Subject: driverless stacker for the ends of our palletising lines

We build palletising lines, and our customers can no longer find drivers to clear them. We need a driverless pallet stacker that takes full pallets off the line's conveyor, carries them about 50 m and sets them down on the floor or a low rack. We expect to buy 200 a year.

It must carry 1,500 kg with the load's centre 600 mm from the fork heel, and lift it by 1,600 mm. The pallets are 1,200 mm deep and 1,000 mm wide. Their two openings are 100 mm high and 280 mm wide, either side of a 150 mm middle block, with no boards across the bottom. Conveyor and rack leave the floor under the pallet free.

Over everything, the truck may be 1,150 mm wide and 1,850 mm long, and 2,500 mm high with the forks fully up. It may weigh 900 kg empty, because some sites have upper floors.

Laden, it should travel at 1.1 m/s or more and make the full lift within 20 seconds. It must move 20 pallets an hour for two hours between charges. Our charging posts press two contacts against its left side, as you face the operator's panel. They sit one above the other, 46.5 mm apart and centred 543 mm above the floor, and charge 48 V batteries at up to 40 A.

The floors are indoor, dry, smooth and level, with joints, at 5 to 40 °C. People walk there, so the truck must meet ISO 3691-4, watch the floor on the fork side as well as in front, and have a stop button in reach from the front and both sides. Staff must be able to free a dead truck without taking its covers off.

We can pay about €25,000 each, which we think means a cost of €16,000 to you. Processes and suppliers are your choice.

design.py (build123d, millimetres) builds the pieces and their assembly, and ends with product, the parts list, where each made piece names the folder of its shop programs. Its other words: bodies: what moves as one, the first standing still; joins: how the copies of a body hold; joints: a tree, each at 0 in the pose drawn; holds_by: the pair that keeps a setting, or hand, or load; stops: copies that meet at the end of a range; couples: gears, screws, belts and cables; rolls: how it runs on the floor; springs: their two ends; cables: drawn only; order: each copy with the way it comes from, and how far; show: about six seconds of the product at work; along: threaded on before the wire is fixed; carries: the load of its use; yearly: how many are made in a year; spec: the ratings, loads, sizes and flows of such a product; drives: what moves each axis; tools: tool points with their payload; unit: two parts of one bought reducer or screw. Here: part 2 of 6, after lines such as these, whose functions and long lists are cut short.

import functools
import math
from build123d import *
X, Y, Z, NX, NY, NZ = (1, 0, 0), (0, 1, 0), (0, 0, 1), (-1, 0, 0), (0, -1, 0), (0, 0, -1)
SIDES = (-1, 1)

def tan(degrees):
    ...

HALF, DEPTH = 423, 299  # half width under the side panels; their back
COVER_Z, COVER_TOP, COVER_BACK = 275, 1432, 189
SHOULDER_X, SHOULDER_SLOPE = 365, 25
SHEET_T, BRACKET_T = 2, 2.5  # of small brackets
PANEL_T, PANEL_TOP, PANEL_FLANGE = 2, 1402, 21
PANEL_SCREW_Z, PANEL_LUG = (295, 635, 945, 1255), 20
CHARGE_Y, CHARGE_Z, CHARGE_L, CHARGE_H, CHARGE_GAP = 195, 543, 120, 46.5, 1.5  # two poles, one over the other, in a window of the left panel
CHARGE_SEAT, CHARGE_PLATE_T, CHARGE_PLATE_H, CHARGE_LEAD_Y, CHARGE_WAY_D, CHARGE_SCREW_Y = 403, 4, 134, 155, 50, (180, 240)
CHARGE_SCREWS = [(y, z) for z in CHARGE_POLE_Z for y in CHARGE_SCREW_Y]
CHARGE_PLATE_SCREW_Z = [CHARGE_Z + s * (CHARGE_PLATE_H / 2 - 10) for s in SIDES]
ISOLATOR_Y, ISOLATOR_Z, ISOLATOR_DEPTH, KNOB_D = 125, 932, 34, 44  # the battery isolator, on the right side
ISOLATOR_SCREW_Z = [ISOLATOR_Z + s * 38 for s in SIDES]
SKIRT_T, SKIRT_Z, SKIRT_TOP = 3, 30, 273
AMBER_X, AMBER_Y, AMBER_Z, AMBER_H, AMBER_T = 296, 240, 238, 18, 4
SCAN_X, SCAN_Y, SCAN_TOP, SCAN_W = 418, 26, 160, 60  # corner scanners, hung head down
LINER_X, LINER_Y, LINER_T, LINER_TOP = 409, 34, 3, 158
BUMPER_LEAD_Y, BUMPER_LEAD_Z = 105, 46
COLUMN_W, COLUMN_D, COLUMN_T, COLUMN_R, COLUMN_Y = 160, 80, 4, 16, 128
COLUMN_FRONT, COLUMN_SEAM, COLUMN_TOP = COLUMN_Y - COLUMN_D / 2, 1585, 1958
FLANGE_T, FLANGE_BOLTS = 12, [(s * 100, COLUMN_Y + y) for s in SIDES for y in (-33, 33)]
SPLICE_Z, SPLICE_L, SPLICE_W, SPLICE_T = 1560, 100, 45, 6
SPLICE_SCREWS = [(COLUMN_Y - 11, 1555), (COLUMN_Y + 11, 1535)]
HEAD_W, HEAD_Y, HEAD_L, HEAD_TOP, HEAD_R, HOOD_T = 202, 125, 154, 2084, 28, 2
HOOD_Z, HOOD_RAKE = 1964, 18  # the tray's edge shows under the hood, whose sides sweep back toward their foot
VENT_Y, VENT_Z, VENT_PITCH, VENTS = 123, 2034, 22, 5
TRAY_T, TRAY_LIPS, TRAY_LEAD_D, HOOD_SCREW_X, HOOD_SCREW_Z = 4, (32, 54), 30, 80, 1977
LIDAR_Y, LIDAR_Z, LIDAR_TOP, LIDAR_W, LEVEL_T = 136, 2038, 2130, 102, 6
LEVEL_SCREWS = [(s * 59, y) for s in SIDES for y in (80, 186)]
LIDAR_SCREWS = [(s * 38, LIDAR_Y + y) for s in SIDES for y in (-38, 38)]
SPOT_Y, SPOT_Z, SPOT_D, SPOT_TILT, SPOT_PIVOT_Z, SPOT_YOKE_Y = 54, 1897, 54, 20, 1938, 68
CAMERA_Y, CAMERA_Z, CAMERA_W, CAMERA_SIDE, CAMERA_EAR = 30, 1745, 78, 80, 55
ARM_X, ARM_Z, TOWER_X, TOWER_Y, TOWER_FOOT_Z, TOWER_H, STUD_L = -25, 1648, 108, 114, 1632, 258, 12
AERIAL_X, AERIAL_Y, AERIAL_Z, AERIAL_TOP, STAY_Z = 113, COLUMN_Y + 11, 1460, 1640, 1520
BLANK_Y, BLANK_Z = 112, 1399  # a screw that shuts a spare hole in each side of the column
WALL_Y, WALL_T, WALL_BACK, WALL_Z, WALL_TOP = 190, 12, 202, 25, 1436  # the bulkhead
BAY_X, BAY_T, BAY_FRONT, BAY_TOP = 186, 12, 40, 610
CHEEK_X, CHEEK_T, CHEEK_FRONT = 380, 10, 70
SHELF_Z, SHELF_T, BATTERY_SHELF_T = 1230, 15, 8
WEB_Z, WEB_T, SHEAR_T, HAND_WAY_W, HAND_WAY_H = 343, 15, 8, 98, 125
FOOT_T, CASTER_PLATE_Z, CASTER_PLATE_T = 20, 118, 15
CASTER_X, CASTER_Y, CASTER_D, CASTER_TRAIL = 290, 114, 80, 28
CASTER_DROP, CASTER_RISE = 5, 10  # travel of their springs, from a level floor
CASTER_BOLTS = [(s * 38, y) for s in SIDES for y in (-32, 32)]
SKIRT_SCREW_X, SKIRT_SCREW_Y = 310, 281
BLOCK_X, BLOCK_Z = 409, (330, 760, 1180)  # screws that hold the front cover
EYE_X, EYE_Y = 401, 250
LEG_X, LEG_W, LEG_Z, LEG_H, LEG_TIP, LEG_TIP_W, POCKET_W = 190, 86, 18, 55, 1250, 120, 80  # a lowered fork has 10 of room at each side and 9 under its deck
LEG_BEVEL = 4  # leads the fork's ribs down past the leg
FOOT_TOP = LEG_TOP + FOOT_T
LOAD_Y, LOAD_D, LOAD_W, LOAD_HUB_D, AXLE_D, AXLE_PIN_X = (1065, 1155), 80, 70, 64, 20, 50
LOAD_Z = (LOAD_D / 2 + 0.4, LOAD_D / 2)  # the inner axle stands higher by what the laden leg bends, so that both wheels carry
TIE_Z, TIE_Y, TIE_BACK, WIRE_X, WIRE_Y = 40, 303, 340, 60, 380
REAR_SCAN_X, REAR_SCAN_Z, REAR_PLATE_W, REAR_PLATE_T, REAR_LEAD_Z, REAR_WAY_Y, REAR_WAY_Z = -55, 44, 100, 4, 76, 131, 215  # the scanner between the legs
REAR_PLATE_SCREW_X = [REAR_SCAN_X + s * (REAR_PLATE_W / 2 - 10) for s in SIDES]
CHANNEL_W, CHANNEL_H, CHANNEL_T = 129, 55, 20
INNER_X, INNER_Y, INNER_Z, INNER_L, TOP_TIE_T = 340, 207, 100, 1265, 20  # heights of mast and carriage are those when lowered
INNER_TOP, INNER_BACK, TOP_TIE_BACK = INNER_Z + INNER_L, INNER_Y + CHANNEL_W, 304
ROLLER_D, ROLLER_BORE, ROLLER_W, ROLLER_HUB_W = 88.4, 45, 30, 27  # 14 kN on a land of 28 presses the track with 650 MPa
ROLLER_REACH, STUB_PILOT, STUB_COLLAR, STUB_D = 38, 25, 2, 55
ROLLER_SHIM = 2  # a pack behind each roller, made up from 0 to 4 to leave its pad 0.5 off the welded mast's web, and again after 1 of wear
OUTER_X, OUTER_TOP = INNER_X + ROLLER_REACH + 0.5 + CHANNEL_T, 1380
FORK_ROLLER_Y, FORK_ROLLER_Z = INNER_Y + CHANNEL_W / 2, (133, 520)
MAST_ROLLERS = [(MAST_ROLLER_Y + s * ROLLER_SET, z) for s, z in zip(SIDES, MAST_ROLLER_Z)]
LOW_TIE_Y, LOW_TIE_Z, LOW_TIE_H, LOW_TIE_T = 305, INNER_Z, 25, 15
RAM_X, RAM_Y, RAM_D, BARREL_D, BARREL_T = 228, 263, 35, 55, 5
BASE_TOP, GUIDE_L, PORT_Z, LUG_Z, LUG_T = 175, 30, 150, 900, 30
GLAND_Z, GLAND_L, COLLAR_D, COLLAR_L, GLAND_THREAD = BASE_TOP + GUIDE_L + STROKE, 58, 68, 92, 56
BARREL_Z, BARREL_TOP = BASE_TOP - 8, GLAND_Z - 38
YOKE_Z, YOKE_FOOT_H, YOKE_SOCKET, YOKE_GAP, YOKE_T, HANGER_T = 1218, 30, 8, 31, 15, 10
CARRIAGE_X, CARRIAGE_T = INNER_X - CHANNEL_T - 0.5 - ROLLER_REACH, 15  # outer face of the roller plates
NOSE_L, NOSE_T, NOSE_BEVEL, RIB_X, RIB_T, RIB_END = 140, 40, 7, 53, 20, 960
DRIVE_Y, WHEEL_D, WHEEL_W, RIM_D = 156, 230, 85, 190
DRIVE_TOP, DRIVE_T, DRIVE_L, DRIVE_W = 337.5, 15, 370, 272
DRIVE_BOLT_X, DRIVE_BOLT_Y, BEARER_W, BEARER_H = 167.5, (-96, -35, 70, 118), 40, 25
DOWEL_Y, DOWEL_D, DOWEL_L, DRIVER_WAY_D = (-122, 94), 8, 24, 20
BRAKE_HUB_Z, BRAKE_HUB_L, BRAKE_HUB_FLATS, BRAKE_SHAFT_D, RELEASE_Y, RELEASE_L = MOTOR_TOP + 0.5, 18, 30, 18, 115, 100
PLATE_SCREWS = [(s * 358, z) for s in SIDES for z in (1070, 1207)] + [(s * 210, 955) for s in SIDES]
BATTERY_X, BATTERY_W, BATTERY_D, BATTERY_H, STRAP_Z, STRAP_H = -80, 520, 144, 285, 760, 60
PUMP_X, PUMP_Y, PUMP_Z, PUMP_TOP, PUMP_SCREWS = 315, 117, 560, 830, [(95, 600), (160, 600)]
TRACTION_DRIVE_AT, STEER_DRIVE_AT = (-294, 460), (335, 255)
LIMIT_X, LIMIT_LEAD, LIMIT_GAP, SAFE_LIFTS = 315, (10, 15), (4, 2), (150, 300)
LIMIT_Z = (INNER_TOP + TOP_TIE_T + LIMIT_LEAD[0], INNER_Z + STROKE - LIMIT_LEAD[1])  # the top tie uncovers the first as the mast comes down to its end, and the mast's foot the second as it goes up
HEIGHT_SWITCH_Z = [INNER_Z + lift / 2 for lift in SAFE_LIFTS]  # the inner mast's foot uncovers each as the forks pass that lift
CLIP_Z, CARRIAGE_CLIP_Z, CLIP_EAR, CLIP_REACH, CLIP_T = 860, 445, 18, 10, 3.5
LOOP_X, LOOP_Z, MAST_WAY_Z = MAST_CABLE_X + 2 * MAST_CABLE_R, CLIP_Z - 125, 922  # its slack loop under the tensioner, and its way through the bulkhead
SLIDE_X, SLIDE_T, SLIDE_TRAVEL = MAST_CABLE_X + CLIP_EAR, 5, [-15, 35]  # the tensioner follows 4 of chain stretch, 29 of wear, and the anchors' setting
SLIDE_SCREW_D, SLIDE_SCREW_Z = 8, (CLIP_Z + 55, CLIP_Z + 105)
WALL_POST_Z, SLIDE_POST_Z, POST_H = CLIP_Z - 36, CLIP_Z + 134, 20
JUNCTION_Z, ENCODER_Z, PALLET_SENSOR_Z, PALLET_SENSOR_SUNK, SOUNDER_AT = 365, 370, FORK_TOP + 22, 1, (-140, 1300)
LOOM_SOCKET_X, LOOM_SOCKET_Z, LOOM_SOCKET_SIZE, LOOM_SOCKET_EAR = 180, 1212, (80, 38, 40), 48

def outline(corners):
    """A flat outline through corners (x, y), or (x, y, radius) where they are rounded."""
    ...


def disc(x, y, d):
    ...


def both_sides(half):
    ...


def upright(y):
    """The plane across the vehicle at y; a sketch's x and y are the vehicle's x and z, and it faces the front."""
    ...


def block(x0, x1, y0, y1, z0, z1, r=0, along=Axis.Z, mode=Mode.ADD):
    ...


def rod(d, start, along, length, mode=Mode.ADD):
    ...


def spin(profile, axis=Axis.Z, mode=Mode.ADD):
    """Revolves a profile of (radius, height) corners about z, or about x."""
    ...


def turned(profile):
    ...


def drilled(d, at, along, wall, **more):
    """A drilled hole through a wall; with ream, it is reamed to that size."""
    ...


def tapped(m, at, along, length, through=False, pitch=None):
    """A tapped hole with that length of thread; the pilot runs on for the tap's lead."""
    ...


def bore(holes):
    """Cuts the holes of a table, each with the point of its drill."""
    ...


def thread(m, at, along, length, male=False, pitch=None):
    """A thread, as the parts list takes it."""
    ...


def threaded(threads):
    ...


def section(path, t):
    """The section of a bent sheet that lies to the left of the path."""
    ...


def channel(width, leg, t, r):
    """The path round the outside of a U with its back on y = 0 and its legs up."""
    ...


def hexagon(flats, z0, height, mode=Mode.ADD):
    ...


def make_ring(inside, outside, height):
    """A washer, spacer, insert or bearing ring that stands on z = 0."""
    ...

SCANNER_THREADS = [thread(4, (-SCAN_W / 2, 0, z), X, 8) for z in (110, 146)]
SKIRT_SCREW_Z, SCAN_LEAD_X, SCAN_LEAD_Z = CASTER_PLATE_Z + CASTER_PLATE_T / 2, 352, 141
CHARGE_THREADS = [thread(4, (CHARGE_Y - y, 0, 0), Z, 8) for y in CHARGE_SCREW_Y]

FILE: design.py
CHARGE_BASE_T = HALF - CHARGE_SEAT - CHARGE_PLATE_T


def make_charge_base():
    with BuildPart() as base:
        block(-CHARGE_L / 2, CHARGE_L / 2, -CHARGE_H / 2, CHARGE_H / 2, 0, CHARGE_BASE_T, 4)
        threaded(CHARGE_THREADS)
    return base.part


def make_charge_contact():
    with BuildPart() as contact:
        block(6 - CHARGE_L / 2, CHARGE_L / 2 - 6, -17, 17, CHARGE_BASE_T, CHARGE_BASE_T + PANEL_T, 5)
    return contact.part


def make_charge_plate():
    """Holds the charge contacts on the bulkhead's edge, so that the covers come off without them"""
    shape = oblong(CHARGE_Y - CHARGE_L / 2 - 2, CHARGE_Y + CHARGE_L / 2 + 2, CHARGE_Z - CHARGE_PLATE_H / 2, CHARGE_Z + CHARGE_PLATE_H / 2, 8)
    holes = [disc(CHARGE_LEAD_Y, CHARGE_Z, 32), *[disc(y, z, 4.5) for y, z in CHARGE_SCREWS], *[disc(WALL_Y + WALL_T / 2, z, 6.6) for z in CHARGE_PLATE_SCREW_Z]]
    return plate(shape, CHARGE_PLATE_T, windows=holes, plane=Plane.YZ)


# ================================================================ column and head
COLUMN_FOOT = SHELF_Z + SHELF_T + FLANGE_T


def column_tube(z0, z1):
    with BuildSketch(Plane.XY.offset(z0)) as tube:
        with Locations((0, COLUMN_Y)):
            RectangleRounded(COLUMN_W, COLUMN_D, COLUMN_R)
            RectangleRounded(COLUMN_W - 2 * COLUMN_T, COLUMN_D - 2 * COLUMN_T, COLUMN_R - COLUMN_T, mode=Mode.SUBTRACT)
    extrude(tube.sketch, z1 - z0)


def splice_screws(s):
    return [(s * COLUMN_W / 2, y, z) for y, z in SPLICE_SCREWS]


LOWER_COLUMN_HOLES = [hole for s in SIDES for hole in (*[drilled(6.6, at, (-s, 0, 0), COLUMN_T) for at in splice_screws(s)], drilled(10.5, (s * COLUMN_W / 2, AERIAL_Y, AERIAL_Z), (-s, 0, 0), COLUMN_T))]
BLANKED = [*[tapped(5, (s * COLUMN_W / 2, BLANK_Y, BLANK_Z), (-s, 0, 0), COLUMN_T, True) for s in SIDES], tapped(5, (0, HEAD_Y - HEAD_L / 2, HOOD_SCREW_Z), Y, TRAY_T, True)]
LOWER_COLUMN_HOLES += BLANKED[:2]
SPOT_LEAD = (14, 1905)
UPPER_COLUMN_HOLES = [
    *[tapped(4, (0, COLUMN_FRONT, CAMERA_Z + v), Y, COLUMN_T, True) for v in (-23, 23)],
    drilled(10, (0, COLUMN_FRONT, CAMERA_Z), Y, COLUMN_T),
    drilled(10, (SPOT_LEAD[0], COLUMN_FRONT, SPOT_LEAD[1]), Y, COLUMN_T),
    drilled(6.6, (ARM_X, COLUMN_FRONT, ARM_Z), Y, COLUMN_T),
    drilled(12.5, (COLUMN_W / 2, TOWER_Y, TOWER_FOOT_Z), NX, COLUMN_T),
]


def make_lower_column():
    with BuildPart() as column:
        column_tube(COLUMN_FOOT, COLUMN_SEAM)
        bore(LOWER_COLUMN_HOLES)
    return column.part


def make_upper_column():
    with BuildPart() as column:
        column_tube(COLUMN_SEAM, COLUMN_TOP)
        bore(UPPER_COLUMN_HOLES)
    return column.part


def make_column_flange():
    with BuildPart() as flange:
        with BuildSketch():
            with Locations((0, COLUMN_Y)):
                RectangleRounded(240, 110, 10)
                RectangleRounded(120, 56, 12, mode=Mode.SUBTRACT)
            with Locations(*FLANGE_BOLTS):
                Circle(5.5, mode=Mode.SUBTRACT)
        extrude(amount=FLANGE_T)
    return flange.part


APRON_T = 3


def make_column_apron():
    """Shuts the cover's slot behind the column"""
    with BuildPart() as apron:
        with BuildSketch():
            add(oblong(-COLUMN_W / 2, COLUMN_W / 2, COLUMN_Y + COLUMN_D / 2 - 7, COVER_BACK - 1, 1))
            with Locations((0, COLUMN_Y)):
                RectangleRounded(COLUMN_W, COLUMN_D, COLUMN_R - 1, mode=Mode.SUBTRACT)
        extrude(amount=APRON_T)
    return apron.part


SPLICE_HOLES = [tapped(6, (SPLICE_T / 2, y - COLUMN_Y, z - SPLICE_Z), NX, SPLICE_T, True) for y, z in SPLICE_SCREWS]


def make_splice():
    with BuildPart() as splice:
        block(-SPLICE_T / 2, SPLICE_T / 2, -SPLICE_W / 2, SPLICE_W / 2, -SPLICE_L / 2, SPLICE_L / 2, 6, Axis.X)
        bore(SPLICE_HOLES)
    return splice.part


TRAY_BEND = 2 * TRAY_T
TRAY_PATH = ((-HEAD_L / 2, TRAY_LIPS[0]), -90, [TRAY_LIPS[0] - TRAY_BEND, (TRAY_BEND, 90), HEAD_L - 2 * TRAY_BEND, (TRAY_BEND, 90), TRAY_LIPS[1] - TRAY_BEND])
TRAY_PLANE = Plane((0, HEAD_Y, COLUMN_TOP), x_dir=Y, z_dir=X)
SPOT_YOKE_SCREWS = [(s * 9, SPOT_YOKE_Y) for s in SIDES]
TRAY_HOLES = [tapped(4, (x, y + 4, COLUMN_TOP + TRAY_T), NZ, TRAY_T, True) for x, y in SPOT_YOKE_SCREWS]
TRAY_HOLES += [drilled(6.6, (x, y, COLUMN_TOP + TRAY_T), NZ, TRAY_T) for x, y in LEVEL_SCREWS] + BLANKED[2:]
HOOD_SCREWS = [((s * HOOD_SCREW_X, HEAD_Y + e * HEAD_L / 2, HOOD_SCREW_Z), (0, -e, 0)) for s in SIDES for e in SIDES]


def make_head_tray():
    with BuildPart() as tray:
        extrude(TRAY_PLANE * section(TRAY_PATH, TRAY_T), HEAD_W / 2 - HOOD_T - 0.5, both=True)
        rod(TRAY_LEAD_D, (0, COLUMN_Y, COLUMN_TOP), Z, TRAY_T, Mode.SUBTRACT)
        for at, along in HOOD_SCREWS:
            rod(5.5, at, along, TRAY_T, Mode.SUBTRACT)
        bore(TRAY_HOLES)
    return tray.part


HOOD_PATH, HOOD_PLANE = channel(HEAD_W, HEAD_TOP - HOOD_Z, HOOD_T, HEAD_R), Plane((0, HEAD_Y, HEAD_TOP), x_dir=X, z_dir=Y)


def make_head_hood():
    front, back = HEAD_Y - HEAD_L / 2, HEAD_Y + HEAD_L / 2
    side = outline([(front, HOOD_Z), (back + HOOD_RAKE, HOOD_Z, 3), (back, HEAD_TOP - HEAD_R - HOOD_T), (back, HEAD_TOP + 1), (front, HEAD_TOP + 1)])
    with BuildPart() as hood:
        extrude(HOOD_PLANE * section(HOOD_PATH, HOOD_T), HEAD_L, both=True)
        extrude(Plane.YZ * side, HEAD_W, both=True, mode=Mode.INTERSECT)
        rod(LIDAR_W - 6, (0, LIDAR_Y, HEAD_TOP), NZ, HOOD_T, Mode.SUBTRACT)
        with BuildSketch(Plane.YZ):
            with Locations((VENT_Y, VENT_Z)), GridLocations(VENT_PITCH, 1, VENTS, 1):
                SlotOverall(46, 7, rotation=75)
        extrude(amount=HEAD_W, both=True, mode=Mode.SUBTRACT)
    return hood.part


HOOD_TAB_T = 5
HOOD_TAB_HOLES = [tapped(5, (0, 0, HOOD_TAB_T / 2), NZ, HOOD_TAB_T, True)]


def make_hood_tab():
    with BuildPart() as tab:
        extrude(outline([(-10, -10, 4), (HEAD_W / 2 - HOOD_T - HOOD_SCREW_X, -10), (HEAD_W / 2 - HOOD_T - HOOD_SCREW_X, 10), (-10, 10, 4)]), HOOD_TAB_T / 2, both=True)
        bore(HOOD_TAB_HOLES)
    return tab.part


def make_levelling_plate():
    with BuildPart() as plate:
        with BuildSketch():
            with Locations((0, LIDAR_Y - 3)):
                RectangleRounded(136, 124, 8)
            for d, places in ((7, LEVEL_SCREWS), (6.2, LIDAR_SCREWS), (24, [(0, COLUMN_Y)])):
                with Locations(*places):
                    Circle(d / 2, mode=Mode.SUBTRACT)
        extrude(amount=LEVEL_T)
    return plate.part


LIDAR_THREADS = [thread(5, (x, y - LIDAR_Y, 0), Z, 10) for x, y in LIDAR_SCREWS]
LIDAR_BASE_H = 17


def make_lidar_base():
    with BuildPart() as base:
        block(-LIDAR_W / 2, LIDAR_W / 2, -LIDAR_W / 2, LIDAR_W / 2, 0, LIDAR_BASE_H, 8)
        threaded(LIDAR_THREADS)
    return base.part


def make_lidar_head():
    top = LIDAR_TOP - LIDAR_Z
    with BuildPart() as head:
        block(-LIDAR_W / 2, LIDAR_W / 2, -LIDAR_W / 2, LIDAR_W / 2, LIDAR_BASE_H, 41, 12)
        block(-17, 17, -LIDAR_W / 2, 1 - LIDAR_W / 2, 23, 36, mode=Mode.SUBTRACT)
        spin([(0, 41), (40, 41), (38, 54), (43, top - 12), (44, top - 12), (44, top, 4), (0, top)])
    return head.part


SPOT = Location((0, SPOT_Y, SPOT_Z), (90 + SPOT_TILT, 0, 0))  # its z is the beam
SPOT_LUG_W = 38
SPOT_THREADS = [thread(5, (s * SPOT_LUG_W / 2, SPOT_YOKE_Y, SPOT_PIVOT_Z), (-s, 0, 0), 10) for s in SIDES]
SPOT_YOKE_PATH, SPOT_YOKE_PLANE = channel(SPOT_LUG_W + 2 * SHEET_T, 30, SHEET_T, SHEET_T), Plane((0, SPOT_YOKE_Y + 2, COLUMN_TOP), x_dir=X, z_dir=Y)


def make_spot_lamp():
    with BuildPart() as lamp:
        add(SPOT * turned([(0, -22), (SPOT_D / 2, -22, 9), (SPOT_D / 2, 16), (0, 16)]))
        block(-SPOT_LUG_W / 2, SPOT_LUG_W / 2, SPOT_YOKE_Y - 9, SPOT_YOKE_Y + 8, SPOT_Z + 12, SPOT_PIVOT_Z + 8, 7, Axis.X)
        threaded(SPOT_THREADS)
    return lamp.part


def make_spot_lens():
    return turned([(0, 16), (SPOT_D / 2 - 2, 16), (SPOT_D / 2 - 4, 23, 6), (0, 25)])


def make_spot_yoke():
    with BuildPart() as yoke:
        extrude(SPOT_YOKE_PLANE * section(SPOT_YOKE_PATH, SHEET_T), 11, both=True)
        for x, y in SPOT_YOKE_SCREWS:
            rod(4.5, (x, y + 4, COLUMN_TOP), NZ, 2, Mode.SUBTRACT)
        rod(5.5, (-HEAD_W / 2, SPOT_YOKE_Y, SPOT_PIVOT_Z), X, HEAD_W, Mode.SUBTRACT)
    return yoke.part


CAMERA = Location((0, CAMERA_Y, CAMERA_Z), (135, 0, 0))  # its z looks down at the floor ahead
CAMERA_PIVOTS = [(66, CAMERA_Z), (54, CAMERA_Z - 20)]
CAMERA_THREADS = [thread(4, (s * CAMERA_W / 2, y, z), (-s, 0, 0), 8) for s in SIDES for y, z in CAMERA_PIVOTS]
CAMERA_BRACKET_PATH, CAMERA_BRACKET_PLANE = channel(CAMERA_W + 2 * BRACKET_T, CAMERA_EAR, BRACKET_T, BRACKET_T), Plane((0, COLUMN_FRONT, CAMERA_Z), x_dir=NX, z_dir=Z)


def make_camera():
    half = CAMERA_SIDE / 2
    with BuildPart() as camera:
        with Locations(CAMERA):
            Box(CAMERA_W, CAMERA_SIDE, CAMERA_SIDE)
        fillet(camera.edges(), 2)
        with Locations(CAMERA * Location((0, 0, half))):
            Box(CAMERA_W - 6, CAMERA_SIDE - 6, 8, mode=Mode.SUBTRACT)
        split(bisect_by=upright(COLUMN_FRONT - 10))
        threaded(CAMERA_THREADS)
    return camera.part


def make_camera_window():
    with BuildPart() as window:
        block(3 - CAMERA_W / 2, CAMERA_W / 2 - 3, 3 - CAMERA_SIDE / 2, CAMERA_SIDE / 2 - 3, CAMERA_SIDE / 2 - 4, CAMERA_SIDE / 2 - 2)
    return window.part


def make_camera_bracket():
    with BuildPart() as bracket:
        extrude(CAMERA_BRACKET_PLANE * section(CAMERA_BRACKET_PATH, BRACKET_T), 33, both=True)
        fillet(bracket.edges().filter_by(Axis.X).group_by(Axis.Y)[0], 4)
        for d, v in ((4.5, -23), (10, 0), (4.5, 23)):
            rod(d, (0, COLUMN_FRONT, CAMERA_Z + v), NY, BRACKET_T, Mode.SUBTRACT)
        for y, z in CAMERA_PIVOTS:
            rod(4.5, (-CAMERA_W, y, z), X, 2 * CAMERA_W, Mode.SUBTRACT)
    return bracket.part


ARM_THREADS = [thread(6, (0, 0, 0), Y, 12, male=True)]


def make_ball_arm():
    """A folded ball-and-socket arm, which takes the commissioning tablet."""
    with BuildPart() as arm:
        rod(40, (0, 0, 0), NY, 6)
        rod(14, (0, 0, 0), NY, 26)
        block(-14, 62, -48, -20, -16, 16, 10, Axis.X)
        block(16, 32, -52, -16, -19, 19, 10, Axis.X)
        rod(38, (70, -52, -3), Y, 14)
        with Locations((70, -34, -3)):
            Sphere(13)
        threaded(ARM_THREADS)
    return arm.part


TOWER_THREADS = [thread(12, (COLUMN_W / 2 - TOWER_X, 0, 0), NX, STUD_L, male=True, pitch=1)]
TOWER_SEAM = [(25, 118), (16, 118), (16, 122), (19, 122), (19, 126), (0, 126)]  # the bayonet between base and lamp


def make_tower_base():
    with BuildPart() as base:
        spin([(0, -14), (13, -14, 6), (13, 14), (9, 18), (9, 60), (25, 80), *TOWER_SEAM])
        rod(20, TOWER_THREADS[0]["from"], X, TOWER_X - COLUMN_W / 2)
        threaded(TOWER_THREADS)
    return base.part


def make_tower_lens():
    tier = (TOWER_H - TOWER_SEAM[0][1]) / 3
    grooves = [(r, TOWER_H - k * tier + dz) for k in (2, 1) for r, dz in ((25, -1), (24, 0), (25, 1))]
    return turned([*TOWER_SEAM[::-1], *grooves, (25, TOWER_H, 4), (0, TOWER_H)])


AERIAL_REACH = AERIAL_X - COLUMN_W / 2
AERIAL_THREADS = [thread(10, (0, 0, 0), NX, STUD_L, male=True, pitch=1)]


def make_aerial():
    with BuildPart() as aerial:
        rod(24, (0, 0, 0), X, 4)
        rod(10, (0, 0, 0), X, AERIAL_REACH)
        add(Pos(X=AERIAL_REACH) * turned([(0, -7), (5.5, -7, 3), (5.5, 70), (4, AERIAL_TOP - AERIAL_Z, 3), (0, AERIAL_TOP - AERIAL_Z)]))
        threaded(AERIAL_THREADS)
    return aerial.part


STAY_PATH = ((0, 24), -90, [20, (4, 90), AERIAL_REACH + 12])


def make_aerial_stay():
    with BuildPart() as stay:
        extrude(Plane.XZ * section(STAY_PATH, SHEET_T), 11, both=True)
        rod(6.6, (0, 0, SPLICE_SCREWS[1][1] - STAY_Z), X, 2, Mode.SUBTRACT)
        rod(13, (AERIAL_REACH, 0, 0), Z, 2, Mode.SUBTRACT)
    return stay.part


# ================================================================ chassis weldment
def plate(face, t, holes=(), windows=(), plane=Plane.XY):
    """A cut plate, t thick about its plane, with its cut windows and its drilled holes."""
    with BuildPart() as piece:
        with BuildSketch(plane):
            add(face)
            for window in windows:
                add(window, mode=Mode.SUBTRACT)
        extrude(amount=t / 2, both=True)
        if holes:
            bore(holes)
    return piece.part


def oblong(x0, x1, y0, y1, r):
    return outline([(x0, y0, r), (x1, y0, r), (x1, y1, r), (x0, y1, r)])


BAY_OUT, CHEEK_OUT = BAY_X + BAY_T, CHEEK_X + CHEEK_T
LUG_SCREW_X = 22
LUG_SCREWS = [(s * RAM_X + v * LUG_SCREW_X, LUG_Z + LUG_T / 2) for s in SIDES for v in SIDES]
STRAP_SCREWS = [(BATTERY_X + s * (BATTERY_W / 2 + 20), STRAP_Z + v * 15) for s in SIDES for v in SIDES]
TRACTION_DRIVE_SIZE, STEER_DRIVE_SIZE = (100, 160, 60), (70, 130, 30)  # wide, high, deep


def ears(at, size):
    """Where the screws of a wall-mounted unit stand, above and below it."""
    return [(at[0] + s * (size[0] / 2 - 15), at[1] + v * (size[1] / 2 + 8)) for s in SIDES for v in SIDES]


DRIVE_SCREWS, STEER_DRIVE_SCREWS = ears(TRACTION_DRIVE_AT, TRACTION_DRIVE_SIZE), ears(STEER_DRIVE_AT, STEER_DRIVE_SIZE)
CLIP_SCREW = (LOOP_X + CLIP_EAR, CLIP_Z)
SOUNDER_EAR, SOCKET_WAY = 32, 36  # a socket wrench reaches each ram's port from the front
SOUNDER_SCREWS = [(SOUNDER_AT[0], SOUNDER_AT[1] + v * SOUNDER_EAR) for v in SIDES]
BULKHEAD_HOLES = [
    *[tapped(4, (x, WALL_T / 2, z), NY, WALL_T, True) for x, z in SOUNDER_SCREWS],
    *[drilled(6.6, (s * BLOCK_X, -WALL_T / 2, z), Y, WALL_T) for s in SIDES for z in BLOCK_Z],
    *[drilled(11, (x, -WALL_T / 2, z), Y, WALL_T) for x, z in LUG_SCREWS],
    *[tapped(6, (x, -WALL_T / 2, z), Y, WALL_T, True) for x, z in PLATE_SCREWS + STRAP_SCREWS + [(SLIDE_X, z) for z in SLIDE_SCREW_Z]],
    *[tapped(5, (x, -WALL_T / 2, z), Y, WALL_T, True) for x, z in [*DRIVE_SCREWS, CLIP_SCREW, (SLIDE_X, WALL_POST_Z)]],
    *[tapped(18, (LIMIT_X, -WALL_T / 2, z), Y, WALL_T, True, 1) for z in LIMIT_Z],
    *[tapped(18, (-LIMIT_X, -WALL_T / 2, z), Y, WALL_T, True, 1) for z in HEIGHT_SWITCH_Z],
    *[tapped(6, (-CHARGE_SEAT, 0, z), X, 12) for z in CHARGE_PLATE_SCREW_Z],
]


def make_bulkhead():
    shape = outline(both_sides([(BAY_OUT, BAY_TOP), (BAY_OUT, WALL_Z), (402, WALL_Z), (402, 258, 8), (HALF - 2, COVER_Z), (HALF - 2, PANEL_TOP - 2), (SHOULDER_X - 5, WALL_TOP, 10)]))
    windows = [*[disc(s * RAM_X, PORT_Z, SOCKET_WAY) for s in SIDES], disc(*SOUNDER_AT, 14), oblong(LOOP_X - 10, LOOP_X + 10, MAST_WAY_Z - 18, MAST_WAY_Z + 14, 8)]
    charge_seat = oblong(-HALF - 10, -CHARGE_SEAT, CHARGE_Z - CHARGE_PLATE_H / 2 - 5, CHARGE_Z + CHARGE_PLATE_H / 2 + 5, 4)
    return plate(shape, WALL_T, BULKHEAD_HOLES, [*windows, charge_seat], Plane.XZ)


BAY_BACK, GUARD_T, GUARD_SCREW_Z = DEPTH - 4, 2, (150, 560)
BAY_WALL_HOLES = [tapped(5, (0, BAY_BACK, z), NY, 12) for z in GUARD_SCREW_Z]


def make_bay_wall():
    shape = outline([(BAY_FRONT, WALL_Z), (WALL_BACK, WALL_Z), (WALL_BACK, FOOT_TOP), (BAY_BACK, FOOT_TOP), (BAY_BACK, BAY_TOP), (BAY_FRONT, BAY_TOP)])
    return plate(shape, BAY_T, BAY_WALL_HOLES, [oblong(62, 176, 385, 594, 10), disc(REAR_WAY_Y, REAR_WAY_Z, 22)], Plane.YZ)


BEARER_BOLT_X = DRIVE_BOLT_X - BAY_X + BEARER_W / 2
BEARER_HOLES = [drilled(d, (BEARER_BOLT_X, y, BEARER_H / 2), NZ, BEARER_H) for d, places in ((13.5, DRIVE_BOLT_Y), (DOWEL_D + 0.1, DOWEL_Y)) for y in places]
DRIVER_WAYS = [(s * DRIVE_BOLT_X, DRIVE_Y + y) for s in SIDES for y in DRIVE_BOLT_Y]


def make_drive_bearer():
    with BuildPart() as bearer:
        Box(BEARER_W, DRIVE_W, BEARER_H)
        bore(BEARER_HOLES)
    return bearer.part


BUMPER_DROP_X = 366
CASTER_PLATE_HOLES = [*[tapped(8, (CASTER_X + x, CASTER_Y + y, CASTER_PLATE_T / 2), NZ, CASTER_PLATE_T, True) for x, y in CASTER_BOLTS], tapped(6, (SKIRT_SCREW_X, LINER_Y + LINER_T, 0), Y, 16),
                      drilled(10, (BUMPER_DROP_X, BUMPER_LEAD_Y, CASTER_PLATE_T / 2), NZ, CASTER_PLATE_T)]


def make_caster_plate():
    front = LINER_Y + LINER_T
    shape = outline([(BAY_OUT, front), (365, front), (CHEEK_OUT + 6, front + 31), (CHEEK_OUT + 6, WALL_Y), (BAY_OUT, WALL_Y)])
    return plate(shape, CASTER_PLATE_T, CASTER_PLATE_HOLES, [disc(CASTER_X, CASTER_Y, 62)])


CHEEK_Z = CASTER_PLATE_Z + CASTER_PLATE_T
CHEEK_HOLES = [drilled(5.5, (CHEEK_T / 2, ISOLATOR_Y, z), NX, CHEEK_T) for z in ISOLATOR_SCREW_Z]


def make_cheek():
    shape = outline([(CHEEK_FRONT, CHEEK_Z), (WALL_Y, CHEEK_Z), (WALL_Y, SHELF_Z), (CHEEK_FRONT, SHELF_Z)])
    windows = [disc(CHARGE_LEAD_Y, CHARGE_Z, CHARGE_WAY_D), disc(ISOLATOR_Y, ISOLATOR_Z, KNOB_D + 2), *[disc(y, z, 11) for y, z in PUMP_SCREWS]]
    return plate(shape, CHEEK_T, CHEEK_HOLES, windows, Plane.YZ)


def make_bay_web():
    """Takes the mast's moment across from the cheek to the bay wall, which stands on the leg."""
    shape = outline([(BAY_OUT, BAY_FRONT), (CHEEK_X - 40, BAY_FRONT, 20), (CHEEK_X, CHEEK_FRONT), (CHEEK_X, WALL_Y), (BAY_OUT, WALL_Y)])
    return plate(shape, WEB_T, windows=[oblong(206, 246, 96, 176, 10), oblong(336, 372, 96, 122, 10)])


AMBER_LEAD_X = 348
SHEAR_HOLES = [tapped(5, (x, -SHEAR_T / 2, z), Y, SHEAR_T, True) for x, z in STEER_DRIVE_SCREWS]


def make_shear_plate():
    """Braces the cell under the bay web. Hand and spanner reach the ram's port through its open corner, where the joint is seen; the scanner's cable leaves by the notch."""
    x, z = BAY_OUT + HAND_WAY_W, CHEEK_Z + HAND_WAY_H
    notch = [(SCAN_LEAD_X - 9, CHEEK_Z), (SCAN_LEAD_X - 9, 152, 6), (SCAN_LEAD_X + 9, 152, 6), (SCAN_LEAD_X + 9, CHEEK_Z)]
    shape = outline([(BAY_OUT, z), (x, z, 40), (x, CHEEK_Z), *notch, (CHEEK_X, CHEEK_Z), (CHEEK_X, WEB_Z), (BAY_OUT, WEB_Z)])
    return plate(shape, SHEAR_T, SHEAR_HOLES, [disc(AMBER_LEAD_X, AMBER_Z, 14)], Plane.XZ)


def make_battery_shelf():
    shape = outline([(BATTERY_X - BATTERY_W / 2 - 2, BAY_FRONT, 5), (BAY_OUT, BAY_FRONT), (BAY_OUT, WALL_Y), (BATTERY_X - BATTERY_W / 2 - 2, WALL_Y)])
    return plate(shape, BATTERY_SHELF_T, windows=[disc(x, y, DRIVER_WAY_D) for x, y in DRIVER_WAYS if y < WALL_Y])


SHELF_HOLES = [tapped(10, (x, y, SHELF_T / 2), NZ, SHELF_T, True) for x, y in FLANGE_BOLTS]
SHELF_HOLES += [tapped(5, (LOOM_SOCKET_X + s * LOOM_SOCKET_EAR, CHEEK_FRONT, 0), Y, 12) for s in SIDES]


def make_top_shelf():
    shape = outline(both_sides([(CHEEK_OUT + 6, CHEEK_FRONT, 5), (CHEEK_OUT + 6, WALL_Y)]))
    windows = [oblong(-60, 60, COLUMN_Y - 28, COLUMN_Y + 28, 12), oblong(135, 325, 98, 172, 12), oblong(-325, -135, 98, 172, 12)]
    return plate(shape, SHELF_T, SHELF_HOLES, windows)


RAM_SPIGOT_D = 20
FOOT_HOLES = [tapped(6, (HALF - SKIRT_T - 0.3, SKIRT_SCREW_Y, 0), NX, 16), drilled(RAM_SPIGOT_D + 0.5, (RAM_X, RAM_Y, FOOT_T / 2), NZ, FOOT_T)]


def roller_way():
    """Where a carriage roller may stand out of the inner mast's end."""
    return oblong(INNER_X - CHANNEL_H - 2, INNER_X - CHANNEL_T, FORK_ROLLER_Y - 33, FORK_ROLLER_Y + 33, 5)

def make_mast_foot():
    ear, inside, back = HALF - SKIRT_T - 0.3, LEG_X - LEG_W / 2 + 12, WALL_BACK + CHANNEL_W + 8
    under_mast = [(402, DEPTH + 3, 4), (402, back, 5), (CARRIAGE_X - 7, back, 5), (CARRIAGE_X - 7, DEPTH + 20, 5), (CARRIAGE_X - 24, DEPTH + 3, 10)]
    shape = outline([(inside, WALL_BACK), (402, WALL_BACK), (402, 265, 4), (ear, 265, 3), (ear, DEPTH + 3, 3), *under_mast, (inside, DEPTH + 3, 5)])
    return plate(shape, FOOT_T, FOOT_HOLES, [roller_way()])


def channel_bar(length):
    half, inside = CHANNEL_W / 2, CHANNEL_W / 2 - CHANNEL_T
    corners = [(0, -half), (0, half), (-CHANNEL_H, half), (-CHANNEL_H, inside), (-CHANNEL_T, inside), (-CHANNEL_T, -inside), (-CHANNEL_H, -inside), (-CHANNEL_H, -half)]
    extrude(outline(corners), length / 2, both=True)


OUTER_L, OUTER_MID = OUTER_TOP - FOOT_TOP, (OUTER_TOP + FOOT_TOP) / 2


def make_outer_upright():
    with BuildPart() as upright_:
        channel_bar(OUTER_L)
    return upright_.part


PANEL_SCREW_X = OUTER_X + PANEL_LUG / 2
PANEL_LUG_HOLES = [tapped(6, (0, PANEL_LUG / 2, 0), NY, PANEL_LUG, True)]


def make_panel_lug():
    """Welded on the outer upright's back; it takes a side panel's rear flange."""
    with BuildPart() as lug:
        Box(PANEL_LUG, PANEL_LUG, PANEL_LUG)
        bore(PANEL_LUG_HOLES)
    return lug.part


EYE_PLATE_T = 20
EYE_PLATE_HOLES = [tapped(12, (EYE_X, EYE_Y, EYE_PLATE_T / 2), NZ, EYE_PLATE_T, True)]


def make_eye_plate():
    x = OUTER_X - CHANNEL_T + 1.5
    return plate(outline([(x, WALL_BACK), (HALF - 2, WALL_BACK), (HALF - 2, DEPTH - 3, 5), (x, DEPTH - 3)]), EYE_PLATE_T, EYE_PLATE_HOLES)


LEG_HOLES = [drilled(AXLE_D - 0.3, (-LEG_TIP_W / 2, y, z - LEG_Z - LEG_H / 2), X, LEG_TIP_W, ream=AXLE_D) for y, z in zip(LOAD_Y, LOAD_Z)]
LEG_HOLES += [drilled(6, (AXLE_PIN_X, y, LEG_H / 2), NZ, LEG_H) for y in LOAD_Y]


def make_leg():
    half = [(LEG_W / 2, WALL_BACK), (LEG_W / 2, RIB_END + 10, 30), (LEG_TIP_W / 2, RIB_END + 45, 30), (LEG_TIP_W / 2, LEG_TIP - 45, 30), (28, LEG_TIP, 20)]
    pocket = oblong(-POCKET_W / 2, POCKET_W / 2, LOAD_Y[0] - 48, LOAD_Y[1] + 48, 6)
    with BuildPart() as leg:
        add(plate(outline(both_sides(half)), LEG_H, LEG_HOLES, [pocket]))
        chamfer(leg.faces().sort_by(Axis.Z)[-1].outer_wire().edges(), LEG_BEVEL)
    return leg.part


TIE_HOLES = [tapped(6, (WIRE_X, WIRE_Y, FOOT_T / 2), NZ, FOOT_T, True), *[tapped(6, (x, TIE_BACK, 0), NY, 12) for x in REAR_PLATE_SCREW_X]]


def make_leg_tie():
    x, tongue = LEG_X - LEG_W / 2, [(WIRE_X + 22, TIE_BACK, 8), (WIRE_X + 22, WIRE_Y + 18, 10), (WIRE_X - 22, WIRE_Y + 18, 10), (WIRE_X - 22, TIE_BACK, 8)]
    return plate(outline([(-x, TIE_Y), (x, TIE_Y), (x, TIE_BACK), *tongue, (-x, TIE_BACK)]), FOOT_T, TIE_HOLES)


REAR_SCANNER = Pos(REAR_SCAN_X, TIE_BACK + REAR_PLATE_T + SCAN_W / 2, REAR_SCAN_Z + SCAN_TOP) * Rot(Z=90) * Rot(X=180)  # head up, so that its beam passes over the legs
REAR_SCANNER_SCREW_Z = [REAR_SCAN_Z + SCAN_TOP - t["from"][2] for t in SCANNER_THREADS]


def make_scanner_plate():
    """Stands the rear scanner on the leg tie."""
    low, half = TIE_Z - FOOT_T / 2, REAR_PLATE_W / 2
    shape = Pos(X=REAR_SCAN_X) * outline(both_sides([(half, low, 4), (half, REAR_SCAN_Z + 10, 8), (SCAN_W / 2, max(REAR_SCANNER_SCREW_Z) + 9, 6)]))
    holes = [disc(REAR_SCAN_X, REAR_LEAD_Z, 16), *[disc(REAR_SCAN_X, z, 4.5) for z in REAR_SCANNER_SCREW_Z], *[disc(x, TIE_Z, 6.6) for x in REAR_PLATE_SCREW_X]]
    return plate(shape, REAR_PLATE_T, windows=holes, plane=Plane.XZ)


ROOF_HOLES = [tapped(8, (0, DRIVE_Y + RELEASE_Y, BAY_T / 2), NZ, BAY_T, True)]


def make_bay_roof():
    """Ties the bay walls together behind the bulkhead. The bolt in it, screwed down, frees the brake of a dead truck."""
    return plate(outline(both_sides([(BAY_X, WALL_Y), (BAY_X, BAY_BACK)])), BAY_T, ROOF_HOLES, [disc(x, y, DRIVER_WAY_D) for x, y in DRIVER_WAYS if y > WALL_Y])


def make_drive_guard():
    """Closes the drive bay toward the mast, down to the tie between the legs."""
    between, low = LEG_X - LEG_W / 2 - 3, TIE_Z + FOOT_T / 2 + 2
    with BuildPart() as guard:
        with BuildSketch(Plane.XZ):
            add(outline(both_sides([(between, low, 5), (between, FOOT_TOP + 2, 2), (BAY_OUT, FOOT_TOP + 2, 5), (BAY_OUT, BAY_TOP, 5)])))
            with Locations(*[(s * (BAY_X + BAY_T / 2), z) for s in SIDES for z in GUARD_SCREW_Z]):
                Circle(3, mode=Mode.SUBTRACT)
            with Locations((REAR_SCAN_X, REAR_LEAD_Z)):
                Circle(5, mode=Mode.SUBTRACT)
            with Locations((0, 490)), GridLocations(24, 1, 11, 1):
                SlotOverall(110, 8, rotation=90, mode=Mode.SUBTRACT)
        extrude(amount=GUARD_T)
    return guard.part


# ================================================================ load wheels and casters
BEARING_6204, BEARING_6204_SPLIT = (20, 47, 14), 28.6
HUB_HALF, HUB_SEAT = LOAD_W / 2, LOAD_W / 2 - BEARING_6204[2]
LOAD_HUB_OUT = [(LOAD_HUB_D / 2 - 0.5, HUB_HALF), (LOAD_HUB_D / 2, HUB_HALF - 0.5), (LOAD_HUB_D / 2, 0.5 - HUB_HALF), (LOAD_HUB_D / 2 - 0.5, -HUB_HALF)]
HUB_SEAT_R = BEARING_6204[1] / 2 - 0.007  # M7
LOAD_HUB_IN = [(HUB_SEAT_R + 0.5, HUB_HALF), (HUB_SEAT_R, HUB_HALF - 0.5), (HUB_SEAT_R, HUB_SEAT), (20.5, HUB_SEAT)]
AXLE_R, AXLE_HALF = AXLE_D / 2 - 0.01, LEG_TIP_W / 2 - 1
AXLE_OUT = [(AXLE_R - 1, AXLE_HALF), (AXLE_R, AXLE_HALF - 1), (AXLE_R, 1 - AXLE_HALF), (AXLE_R - 1, -AXLE_HALF)]
AXLE_HOLES = [drilled(6, (-AXLE_D / 2, 0, AXLE_PIN_X), X, AXLE_D)]
SPACER, SHIM = (20.5, 27, 2 * HUB_SEAT), (20.5, 28, 4.5)  # the shims are faced to suit each flame-cut pocket


TYRE_KEY_Z, TYRE_KEY_W, TYRE_KEY_D = (-21, -3, 15), 6, LOAD_HUB_D - 3


def make_load_hub():
    with BuildPart() as hub:
        spin([*LOAD_HUB_OUT, *[(r, -z) for r, z in LOAD_HUB_IN], *LOAD_HUB_IN[::-1]])
        for z in TYRE_KEY_Z:
            groove(TYRE_KEY_D, LOAD_HUB_D + 1, z, TYRE_KEY_W)
    return hub.part


def make_load_tyre():
    with BuildPart() as tyre:
        spin([(LOAD_HUB_D / 2, 1 - HUB_HALF), (LOAD_D / 2, 1 - HUB_HALF, 2), (LOAD_D / 2, HUB_HALF - 1, 2), (LOAD_HUB_D / 2, HUB_HALF - 1)])
        with Locations(*[(0, 0, z) for z in TYRE_KEY_Z]):
            add(make_ring(TYRE_KEY_D, LOAD_HUB_D + 1, TYRE_KEY_W))
    return tyre.part


def make_load_axle():
    with BuildPart() as axle:
        spin([(0, AXLE_HALF), *AXLE_OUT, (0, -AXLE_HALF)])
        bore(AXLE_HOLES)
    return axle.part


def make_bearing_spacer():
    return make_ring(*SPACER)


def make_wheel_shim():
    return make_ring(*SHIM)


CASTER_FLANGE_T, STEM_HEAD_Z, SPRING_Z, SPRING_L = 8, 150, 160, 55
SPRING_D, SPRING_WIRE = 48, 6.5
POT_R = SPRING_D / 2 + 0.5
CASTER_UNDER = CASTER_PLATE_Z - CASTER_FLANGE_T
CROWN_TOP, SPRING_TOP = CASTER_UNDER - CASTER_RISE, SPRING_Z + SPRING_L


def make_caster_housing():
    """Flange, guide and spring pot."""
    with BuildPart() as housing:
        block(-50, 50, -44, 44, CASTER_UNDER, CASTER_PLATE_Z, 10)
        spin([(0, CASTER_UNDER), (29, CASTER_UNDER), (29, SPRING_TOP + 8, 5), (0, SPRING_TOP + 8)])
        spin([(0, CASTER_UNDER), (12.05, CASTER_UNDER), (12.05, STEM_HEAD_Z - CASTER_DROP), (POT_R, STEM_HEAD_Z - CASTER_DROP), (POT_R, SPRING_TOP), (0, SPRING_TOP)], mode=Mode.SUBTRACT)
        for x, y in CASTER_BOLTS:
            rod(9, (x, y, CASTER_UNDER), Z, CASTER_FLANGE_T, Mode.SUBTRACT)
    return housing.part


def make_caster_spring():
    """Wire 6.5, 70 long when free, 66 N/mm: 1 kN on a level floor and 1.65 at the stop, which leaves the empty truck's drive wheel 3.1 kN at least."""
    return make_ring(SPRING_D - 2 * SPRING_WIRE, SPRING_D, SPRING_L)


def make_caster_fork():
    cheek = outline([(-30, 92), (30, 92), (CASTER_TRAIL + 16, 50, 16), (CASTER_TRAIL + 12, 26, 10), (CASTER_TRAIL - 14, 26, 10)])
    with BuildPart() as fork:
        spin([(0, 86), (36, 86), (36, CROWN_TOP), (12, CROWN_TOP), (12, STEM_HEAD_Z), (POT_R - 0.1, STEM_HEAD_Z), (POT_R - 0.1, SPRING_Z), (0, SPRING_Z)])
        for x in (-26, 21):
            extrude(Plane.YZ.offset(x) * cheek, 5)
        rod(12, (-28, CASTER_TRAIL, CASTER_D / 2), X, 56)
    return fork.part


def make_caster_wheel():
    return turned([(6.05, -20.8), (12, -20.8), (12, -17), (28, -17), (28, -20), (CASTER_D / 2, -20, 5), (CASTER_D / 2, 20, 5), (28, 20), (28, 17), (12, 17), (12, 20.8), (6.05, 20.8)])


# ================================================================ inner mast, rams and chains
INNER_MID = INNER_Z + INNER_L / 2
LOW_TIE_SCREW_X, LOW_TIE_MID = (INNER_X - 36, INNER_X - 12), LOW_TIE_Z + LOW_TIE_H / 2


def inner_holes(s):
    """The left upright stands end for end, so its holes count from the other end."""
    stubs = [drilled(STUB_PILOT, (0, y - FORK_ROLLER_Y, s * (z - INNER_MID)), NX, CHANNEL_T) for y, z in MAST_ROLLERS]
    return stubs + [tapped(8, (x - INNER_X, CHANNEL_W / 2, s * (LOW_TIE_MID - INNER_MID)), NY, 12) for x in LOW_TIE_SCREW_X]


def inner_upright(s):
    with BuildPart() as upright_:
        channel_bar(INNER_L)
        bore(inner_holes(s))
    return upright_.part


def make_right_inner_upright():
    return inner_upright(1)


def make_left_inner_upright():
    return inner_upright(-1)


def make_top_tie():
    """Its middle is cut back to pass the head on the column, and its seam on the uprights' front faces is ground flush to pass the limit sensor"""
    front = [(HEAD_W / 2 + 15, INNER_Y + 20 + HOOD_RAKE, 20), (HEAD_W / 2 + 55, INNER_Y, 20), (INNER_X, INNER_Y, 3)]
    back = [(INNER_X, INNER_BACK, 3), (INNER_X - 70, INNER_BACK, 20), (INNER_X - 105, TOP_TIE_BACK, 20)]
    windows = [*[disc(s * RAM_X, RAM_Y, WASHER_12[1] + 2) for s in SIDES], roller_way(), roller_way().mirror(Plane.YZ)]
    return plate(outline(both_sides(front + back)), TOP_TIE_T, windows=windows)


LOW_TIE_HOLES = [drilled(9, (s * x, INNER_BACK + LOW_TIE_T, 0), NY, LOW_TIE_T) for s in SIDES for x in LOW_TIE_SCREW_X]


def make_low_tie():
    """Bolted on once the carriage is in, and cranked to pass in front of the forks' shanks; it catches the carriage if the chains are slack"""
    crank, back = INNER_X - CHANNEL_H - 2, INNER_BACK + LOW_TIE_T
    half = [(crank, LOW_TIE_Y, 5), (crank, INNER_BACK, 2), (INNER_X, INNER_BACK), (INNER_X, back, 3), (crank - LOW_TIE_T, back, 10), (crank - LOW_TIE_T, LOW_TIE_Y + LOW_TIE_T, 4)]
    return plate(outline(both_sides(half)), LOW_TIE_H, LOW_TIE_HOLES)


STUB_END, STUB_SEAT_R, ROLLER_SEAT = STUB_COLLAR + ROLLER_HUB_W - 0.2, ROLLER_BORE / 2, STUB_COLLAR + ROLLER_SHIM
STUB_OUT = [(STUB_SEAT_R - 0.8, STUB_END), (STUB_SEAT_R, STUB_END - 0.8), (STUB_SEAT_R, STUB_COLLAR), (STUB_D / 2, STUB_COLLAR), (STUB_D / 2, 0), (STUB_PILOT / 2 - 0.1, 0), (STUB_PILOT / 2 - 0.1, -7), (STUB_PILOT / 2 - 1.1, -8)]
STUB_HOLES = [tapped(6, (0, 0, STUB_END), NZ, 18)]
PAD_T, PAD_R, PAD_WEAR = ROLLER_REACH - ROLLER_SEAT - ROLLER_HUB_W, STUB_D / 2, 2.5  # the screw's head lies under what may wear away
PAD_OUT, PAD_IN = [(PAD_R - 1, PAD_T), (PAD_R, PAD_T - 1), (PAD_R, 0)], [(6.72, PAD_T), (6.72, PAD_T - PAD_WEAR), (3.3, PAD_T - PAD_WEAR - 3.42), (3.3, 0)]  # ISO 10642 M6


def make_roller_stub():
    with BuildPart() as stub:
        spin([(0, STUB_END), *STUB_OUT, (0, -8)])
        bore(STUB_HOLES)
    return stub.part


def make_thrust_pad():
    """Holds the roller on its stub, and takes side thrust against the channel's web."""
    return turned([*PAD_OUT, *PAD_IN[::-1]])


def make_roller_inner():
    r, w = ROLLER_BORE / 2, ROLLER_HUB_W
    return turned([(r, 0), (29, 0), (29, 3), (32, 3), (32, w - 3), (29, w - 3), (29, w), (r, w)])


def make_roller_outer():
    """Its tread is cylindrical with eased edges, and overhangs the thrust pad."""
    r, face, race = ROLLER_D / 2, ROLLER_W + 0.5, ROLLER_HUB_W - 2.95
    return turned([(29.05, 0.5), (r, 0.5, 1), (r, face, 1), (29.05, face), (29.05, race), (32.05, race), (32.05, 2.95), (29.05, 2.95)])


# A plunger ram, 35 mm: the oil fills the whole barrel, and only the gland seals
BARREL_BORE = BARREL_D - 2 * BARREL_T
BASE_OUT = [(BARREL_BORE / 2 - 1.2, BASE_TOP), (BARREL_BORE / 2 - 0.2, BASE_TOP - 1), (BARREL_BORE / 2 - 0.2, BARREL_Z), (BARREL_D / 2, BARREL_Z), (BARREL_D / 2, FOOT_TOP), (RAM_SPIGOT_D / 2, FOOT_TOP), (RAM_SPIGOT_D / 2, FOOT_TOP - 13), (RAM_SPIGOT_D / 2 - 1, FOOT_TOP - 14)]
PORT_D, PORT_PITCH, PORT_FACE_D, PORT_FACE = 16.662, 1.337, 28, BARREL_D / 2 - 4  # G3/8, ISO 228, with the spot face of ISO 1179-1
BASE_WELL_D, BASE_WELL_DEPTH = 22, 36
BASE_HOLES = [{"at": (0, 0, BASE_TOP), "along": NZ, "d": BASE_WELL_D, "depth": BASE_WELL_DEPTH + 7}, tapped(PORT_D, (0, -PORT_FACE, PORT_Z), Y, 16.5, True, PORT_PITCH)]


def make_ram_base():
    with BuildPart() as base:
        spin([(0, BASE_TOP), *BASE_OUT, (0, FOOT_TOP - 14)])
        rod(PORT_FACE_D, (0, -PORT_FACE, PORT_Z), NY, 5, Mode.SUBTRACT)
        bore(BASE_HOLES)
    return base.part


def make_barrel():
    return make_ring(BARREL_BORE, BARREL_D, BARREL_TOP - BARREL_Z)


COLLAR_TOP, GLAND_NECK = BARREL_TOP - 6 + COLLAR_L - 6, 50
COLLAR_THREAD_L = 24
COLLAR_OUT = [(COLLAR_D / 2 - 1, COLLAR_TOP), (COLLAR_D / 2, COLLAR_TOP - 1), (COLLAR_D / 2, BARREL_TOP - 3), (COLLAR_D / 2 - 3, BARREL_TOP - 6)]
COLLAR_IN = [(GLAND_THREAD / 2, COLLAR_TOP), (GLAND_THREAD / 2, COLLAR_TOP - COLLAR_THREAD_L), (GLAND_NECK / 2 + 1, COLLAR_TOP - COLLAR_THREAD_L), (GLAND_NECK / 2, COLLAR_TOP - COLLAR_THREAD_L - 3), (GLAND_NECK / 2, GLAND_Z - 2),
             (BARREL_BORE / 2, GLAND_Z - 2), (BARREL_BORE / 2, BARREL_TOP), (BARREL_D / 2 + 0.15, BARREL_TOP), (BARREL_D / 2 + 0.15, BARREL_TOP - 6)]


BLEED_Z, BLEED_D, BLEED_PITCH = GLAND_Z - 10, 9.728, 0.907  # R1/8, ISO 7-1, at the top of the oil
COLLAR_HOLES = [tapped(BLEED_D, (-COLLAR_D / 2, 0, BLEED_Z), X, (COLLAR_D - BARREL_BORE) / 2, True, BLEED_PITCH)]
BLEED_THREADS = [thread(BLEED_D, (0, 0, 1), NZ, 9, male=True, pitch=BLEED_PITCH)]


def make_ram_collar():
    with BuildPart() as collar:
        spin([*COLLAR_OUT, *COLLAR_IN[::-1]])
        bore(COLLAR_HOLES)
    return collar.part


def make_bleed_valve():
    with BuildPart() as valve:
        threaded(BLEED_THREADS)
        hexagon(11, 1, 6)
        hexagon(7, 7, 5)
        spin([(0, 12), (2, 12), (2, 15), (2.8, 16), (2, 19), (0, 19)])
    return valve.part


GLAND_TOP, GLAND_BORE, BUSH_D, BUSH_L = GLAND_Z + GLAND_L, RAM_D + 0.4, 39, 20  # the plunger runs in the bush, clear of the iron
GLAND_IN = [(BUSH_D / 2 + 0.4, GLAND_Z), (BUSH_D / 2, GLAND_Z + 1), (BUSH_D / 2, GLAND_Z + BUSH_L + 1), (GLAND_BORE / 2, GLAND_Z + BUSH_L + 1), (GLAND_BORE / 2, GLAND_TOP)]
O_RING_Z, O_RING_ROOM, BACK_UP_T = GLAND_Z + 7, 4, 1.4  # the back-up ring stands above the O-ring, on the air's side
O_RING_GROOVE = (45.2, O_RING_ROOM + BACK_UP_T)
ROD_SEAL_Z, ROD_SEAL = COLLAR_TOP - 12, (43, 7)
WIPER_Z, WIPER, WIPER_MOUTH, WIPER_H = GLAND_TOP - 7, (43, 5), 40.5, 8  # housing to ISO 6195 type A: the lip stands free, 1 above the gland
GLAND_THREAD_Z, GLAND_RELIEF = COLLAR_TOP - 20, (52.6, 4)
GLAND_OUT = [(GLAND_NECK / 2 - 1.05, GLAND_Z), (GLAND_NECK / 2 - 0.05, GLAND_Z + 2), (GLAND_NECK / 2 - 0.05, GLAND_THREAD_Z), (GLAND_THREAD / 2 - 1.5, GLAND_THREAD_Z), (GLAND_THREAD / 2, GLAND_THREAD_Z + 1.5), (GLAND_THREAD / 2, COLLAR_TOP),
             (COLLAR_D / 2 - 1, COLLAR_TOP), (COLLAR_D / 2 - 1, GLAND_TOP - 1), (COLLAR_D / 2 - 2, GLAND_TOP)]
GLAND_HOLES = [{"at": (s * 27, 0, GLAND_TOP), "along": NZ, "d": 5, "depth": 8} for s in SIDES]  # for a pin spanner


def groove(d0, d1, z, width):
    spin([(d0 / 2, z), (d1 / 2, z), (d1 / 2, z + width), (d0 / 2, z + width)], mode=Mode.SUBTRACT)


def make_gland():
    with BuildPart() as gland:
        spin([*GLAND_OUT, *GLAND_IN[::-1]])
        groove(O_RING_GROOVE[0], GLAND_NECK, O_RING_Z, O_RING_GROOVE[1])
        groove(GLAND_RELIEF[0], GLAND_THREAD + 1, COLLAR_TOP - GLAND_RELIEF[1], GLAND_RELIEF[1])
        groove(RAM_D, ROD_SEAL[0], ROD_SEAL_Z, ROD_SEAL[1])
        groove(RAM_D, WIPER[0], WIPER_Z, WIPER[1])
        groove(RAM_D, WIPER_MOUTH, WIPER_Z, GLAND_TOP - WIPER_Z)
        bore(GLAND_HOLES)
    return gland.part


def make_gland_bush():
    return make_ring(RAM_D + 0.08, BUSH_D + 0.08, BUSH_L)


def make_o_ring():
    with BuildPart() as ring:
        Torus(24, 1.5)
    return ring.part


SCARF_ANGLE, SCARF_GAP = 30, 0.3


def make_back_up_ring():
    """Closes the gap that the oil would press the O-ring into; it opens at its scarf cut to go over the gland"""
    with BuildPart() as ring:
        add(make_ring(O_RING_GROOVE[0], GLAND_NECK, BACK_UP_T))
        with Locations(Location((GLAND_NECK / 2, 0, BACK_UP_T / 2), (SCARF_ANGLE, 0, 0))):
            Box(10, 10, SCARF_GAP, mode=Mode.SUBTRACT)
    return ring.part


def make_rod_seal():
    r, out = RAM_D / 2, ROD_SEAL[0] / 2
    return turned([(r - 0.4, 0.3), (r + 1, 0.3), (r + 2, 3), (out - 1, 0.3), (out + 0.4, 0.3), (out, 3), (out, ROD_SEAL[1]), (r + 0.1, ROD_SEAL[1]), (r + 0.1, 3)])


def make_wiper():
    r, out = RAM_D / 2, WIPER[0] / 2
    return turned([(r + 0.6, 0), (out, 0), (out, WIPER[1]), (r + 2.2, WIPER[1]), (r + 0.5, WIPER_H), (r - 0.3, WIPER_H), (r + 0.6, WIPER[1] - 1)])


PLUNGER_Z, PLUNGER_TOP = BASE_TOP + GUIDE_L - 6, YOKE_Z + YOKE_SOCKET
PLUNGER_L = PLUNGER_TOP - PLUNGER_Z
CHROME_UM = 20
PLUNGER_D = RAM_D - 0.04 - 2 * CHROME_UM / 1000  # as ground; chromed it is 35 f7, and has 0.07 of play in the pressed bush
PLUNGER_HOLES = [tapped(12, (0, 0, 0), Z, 26), tapped(12, (0, 0, PLUNGER_L), NZ, 26)]
LEAD_IN_L, LEAD_IN_ANGLE = 4, 15  # polished, to open the lips of rod seal and wiper; ISO 5597
PLUNGER_LEAD_IN = [(PLUNGER_D / 2 - LEAD_IN_L * tan(LEAD_IN_ANGLE), PLUNGER_L), (PLUNGER_D / 2, PLUNGER_L - LEAD_IN_L)]


def make_plunger():
    with BuildPart() as plunger:
        spin([(0, PLUNGER_L), *PLUNGER_LEAD_IN, (PLUNGER_D / 2, 0), (0, 0)])
        bore(PLUNGER_HOLES)
    return plunger.part


GUIDE_R = BARREL_BORE / 2 - 0.35  # the oil passes round it
GUIDE_OUT = [(GUIDE_R - 1, GUIDE_L), (GUIDE_R, GUIDE_L - 1), (GUIDE_R, 1), (GUIDE_R - 1, 0)]
GUIDE_SOCKET, GUIDE_HEAD_ROOM = [(RAM_D / 2 + 0.5, GUIDE_L), (RAM_D / 2, GUIDE_L - 0.5), (RAM_D / 2, GUIDE_L - 6), (6.75, GUIDE_L - 6)], [(10, 0), (10, 14), (6.75, 14)]
GUIDE_HOLES = [drilled(2.5, (0, s * 19.8, GUIDE_L), NZ, GUIDE_L) for s in SIDES]
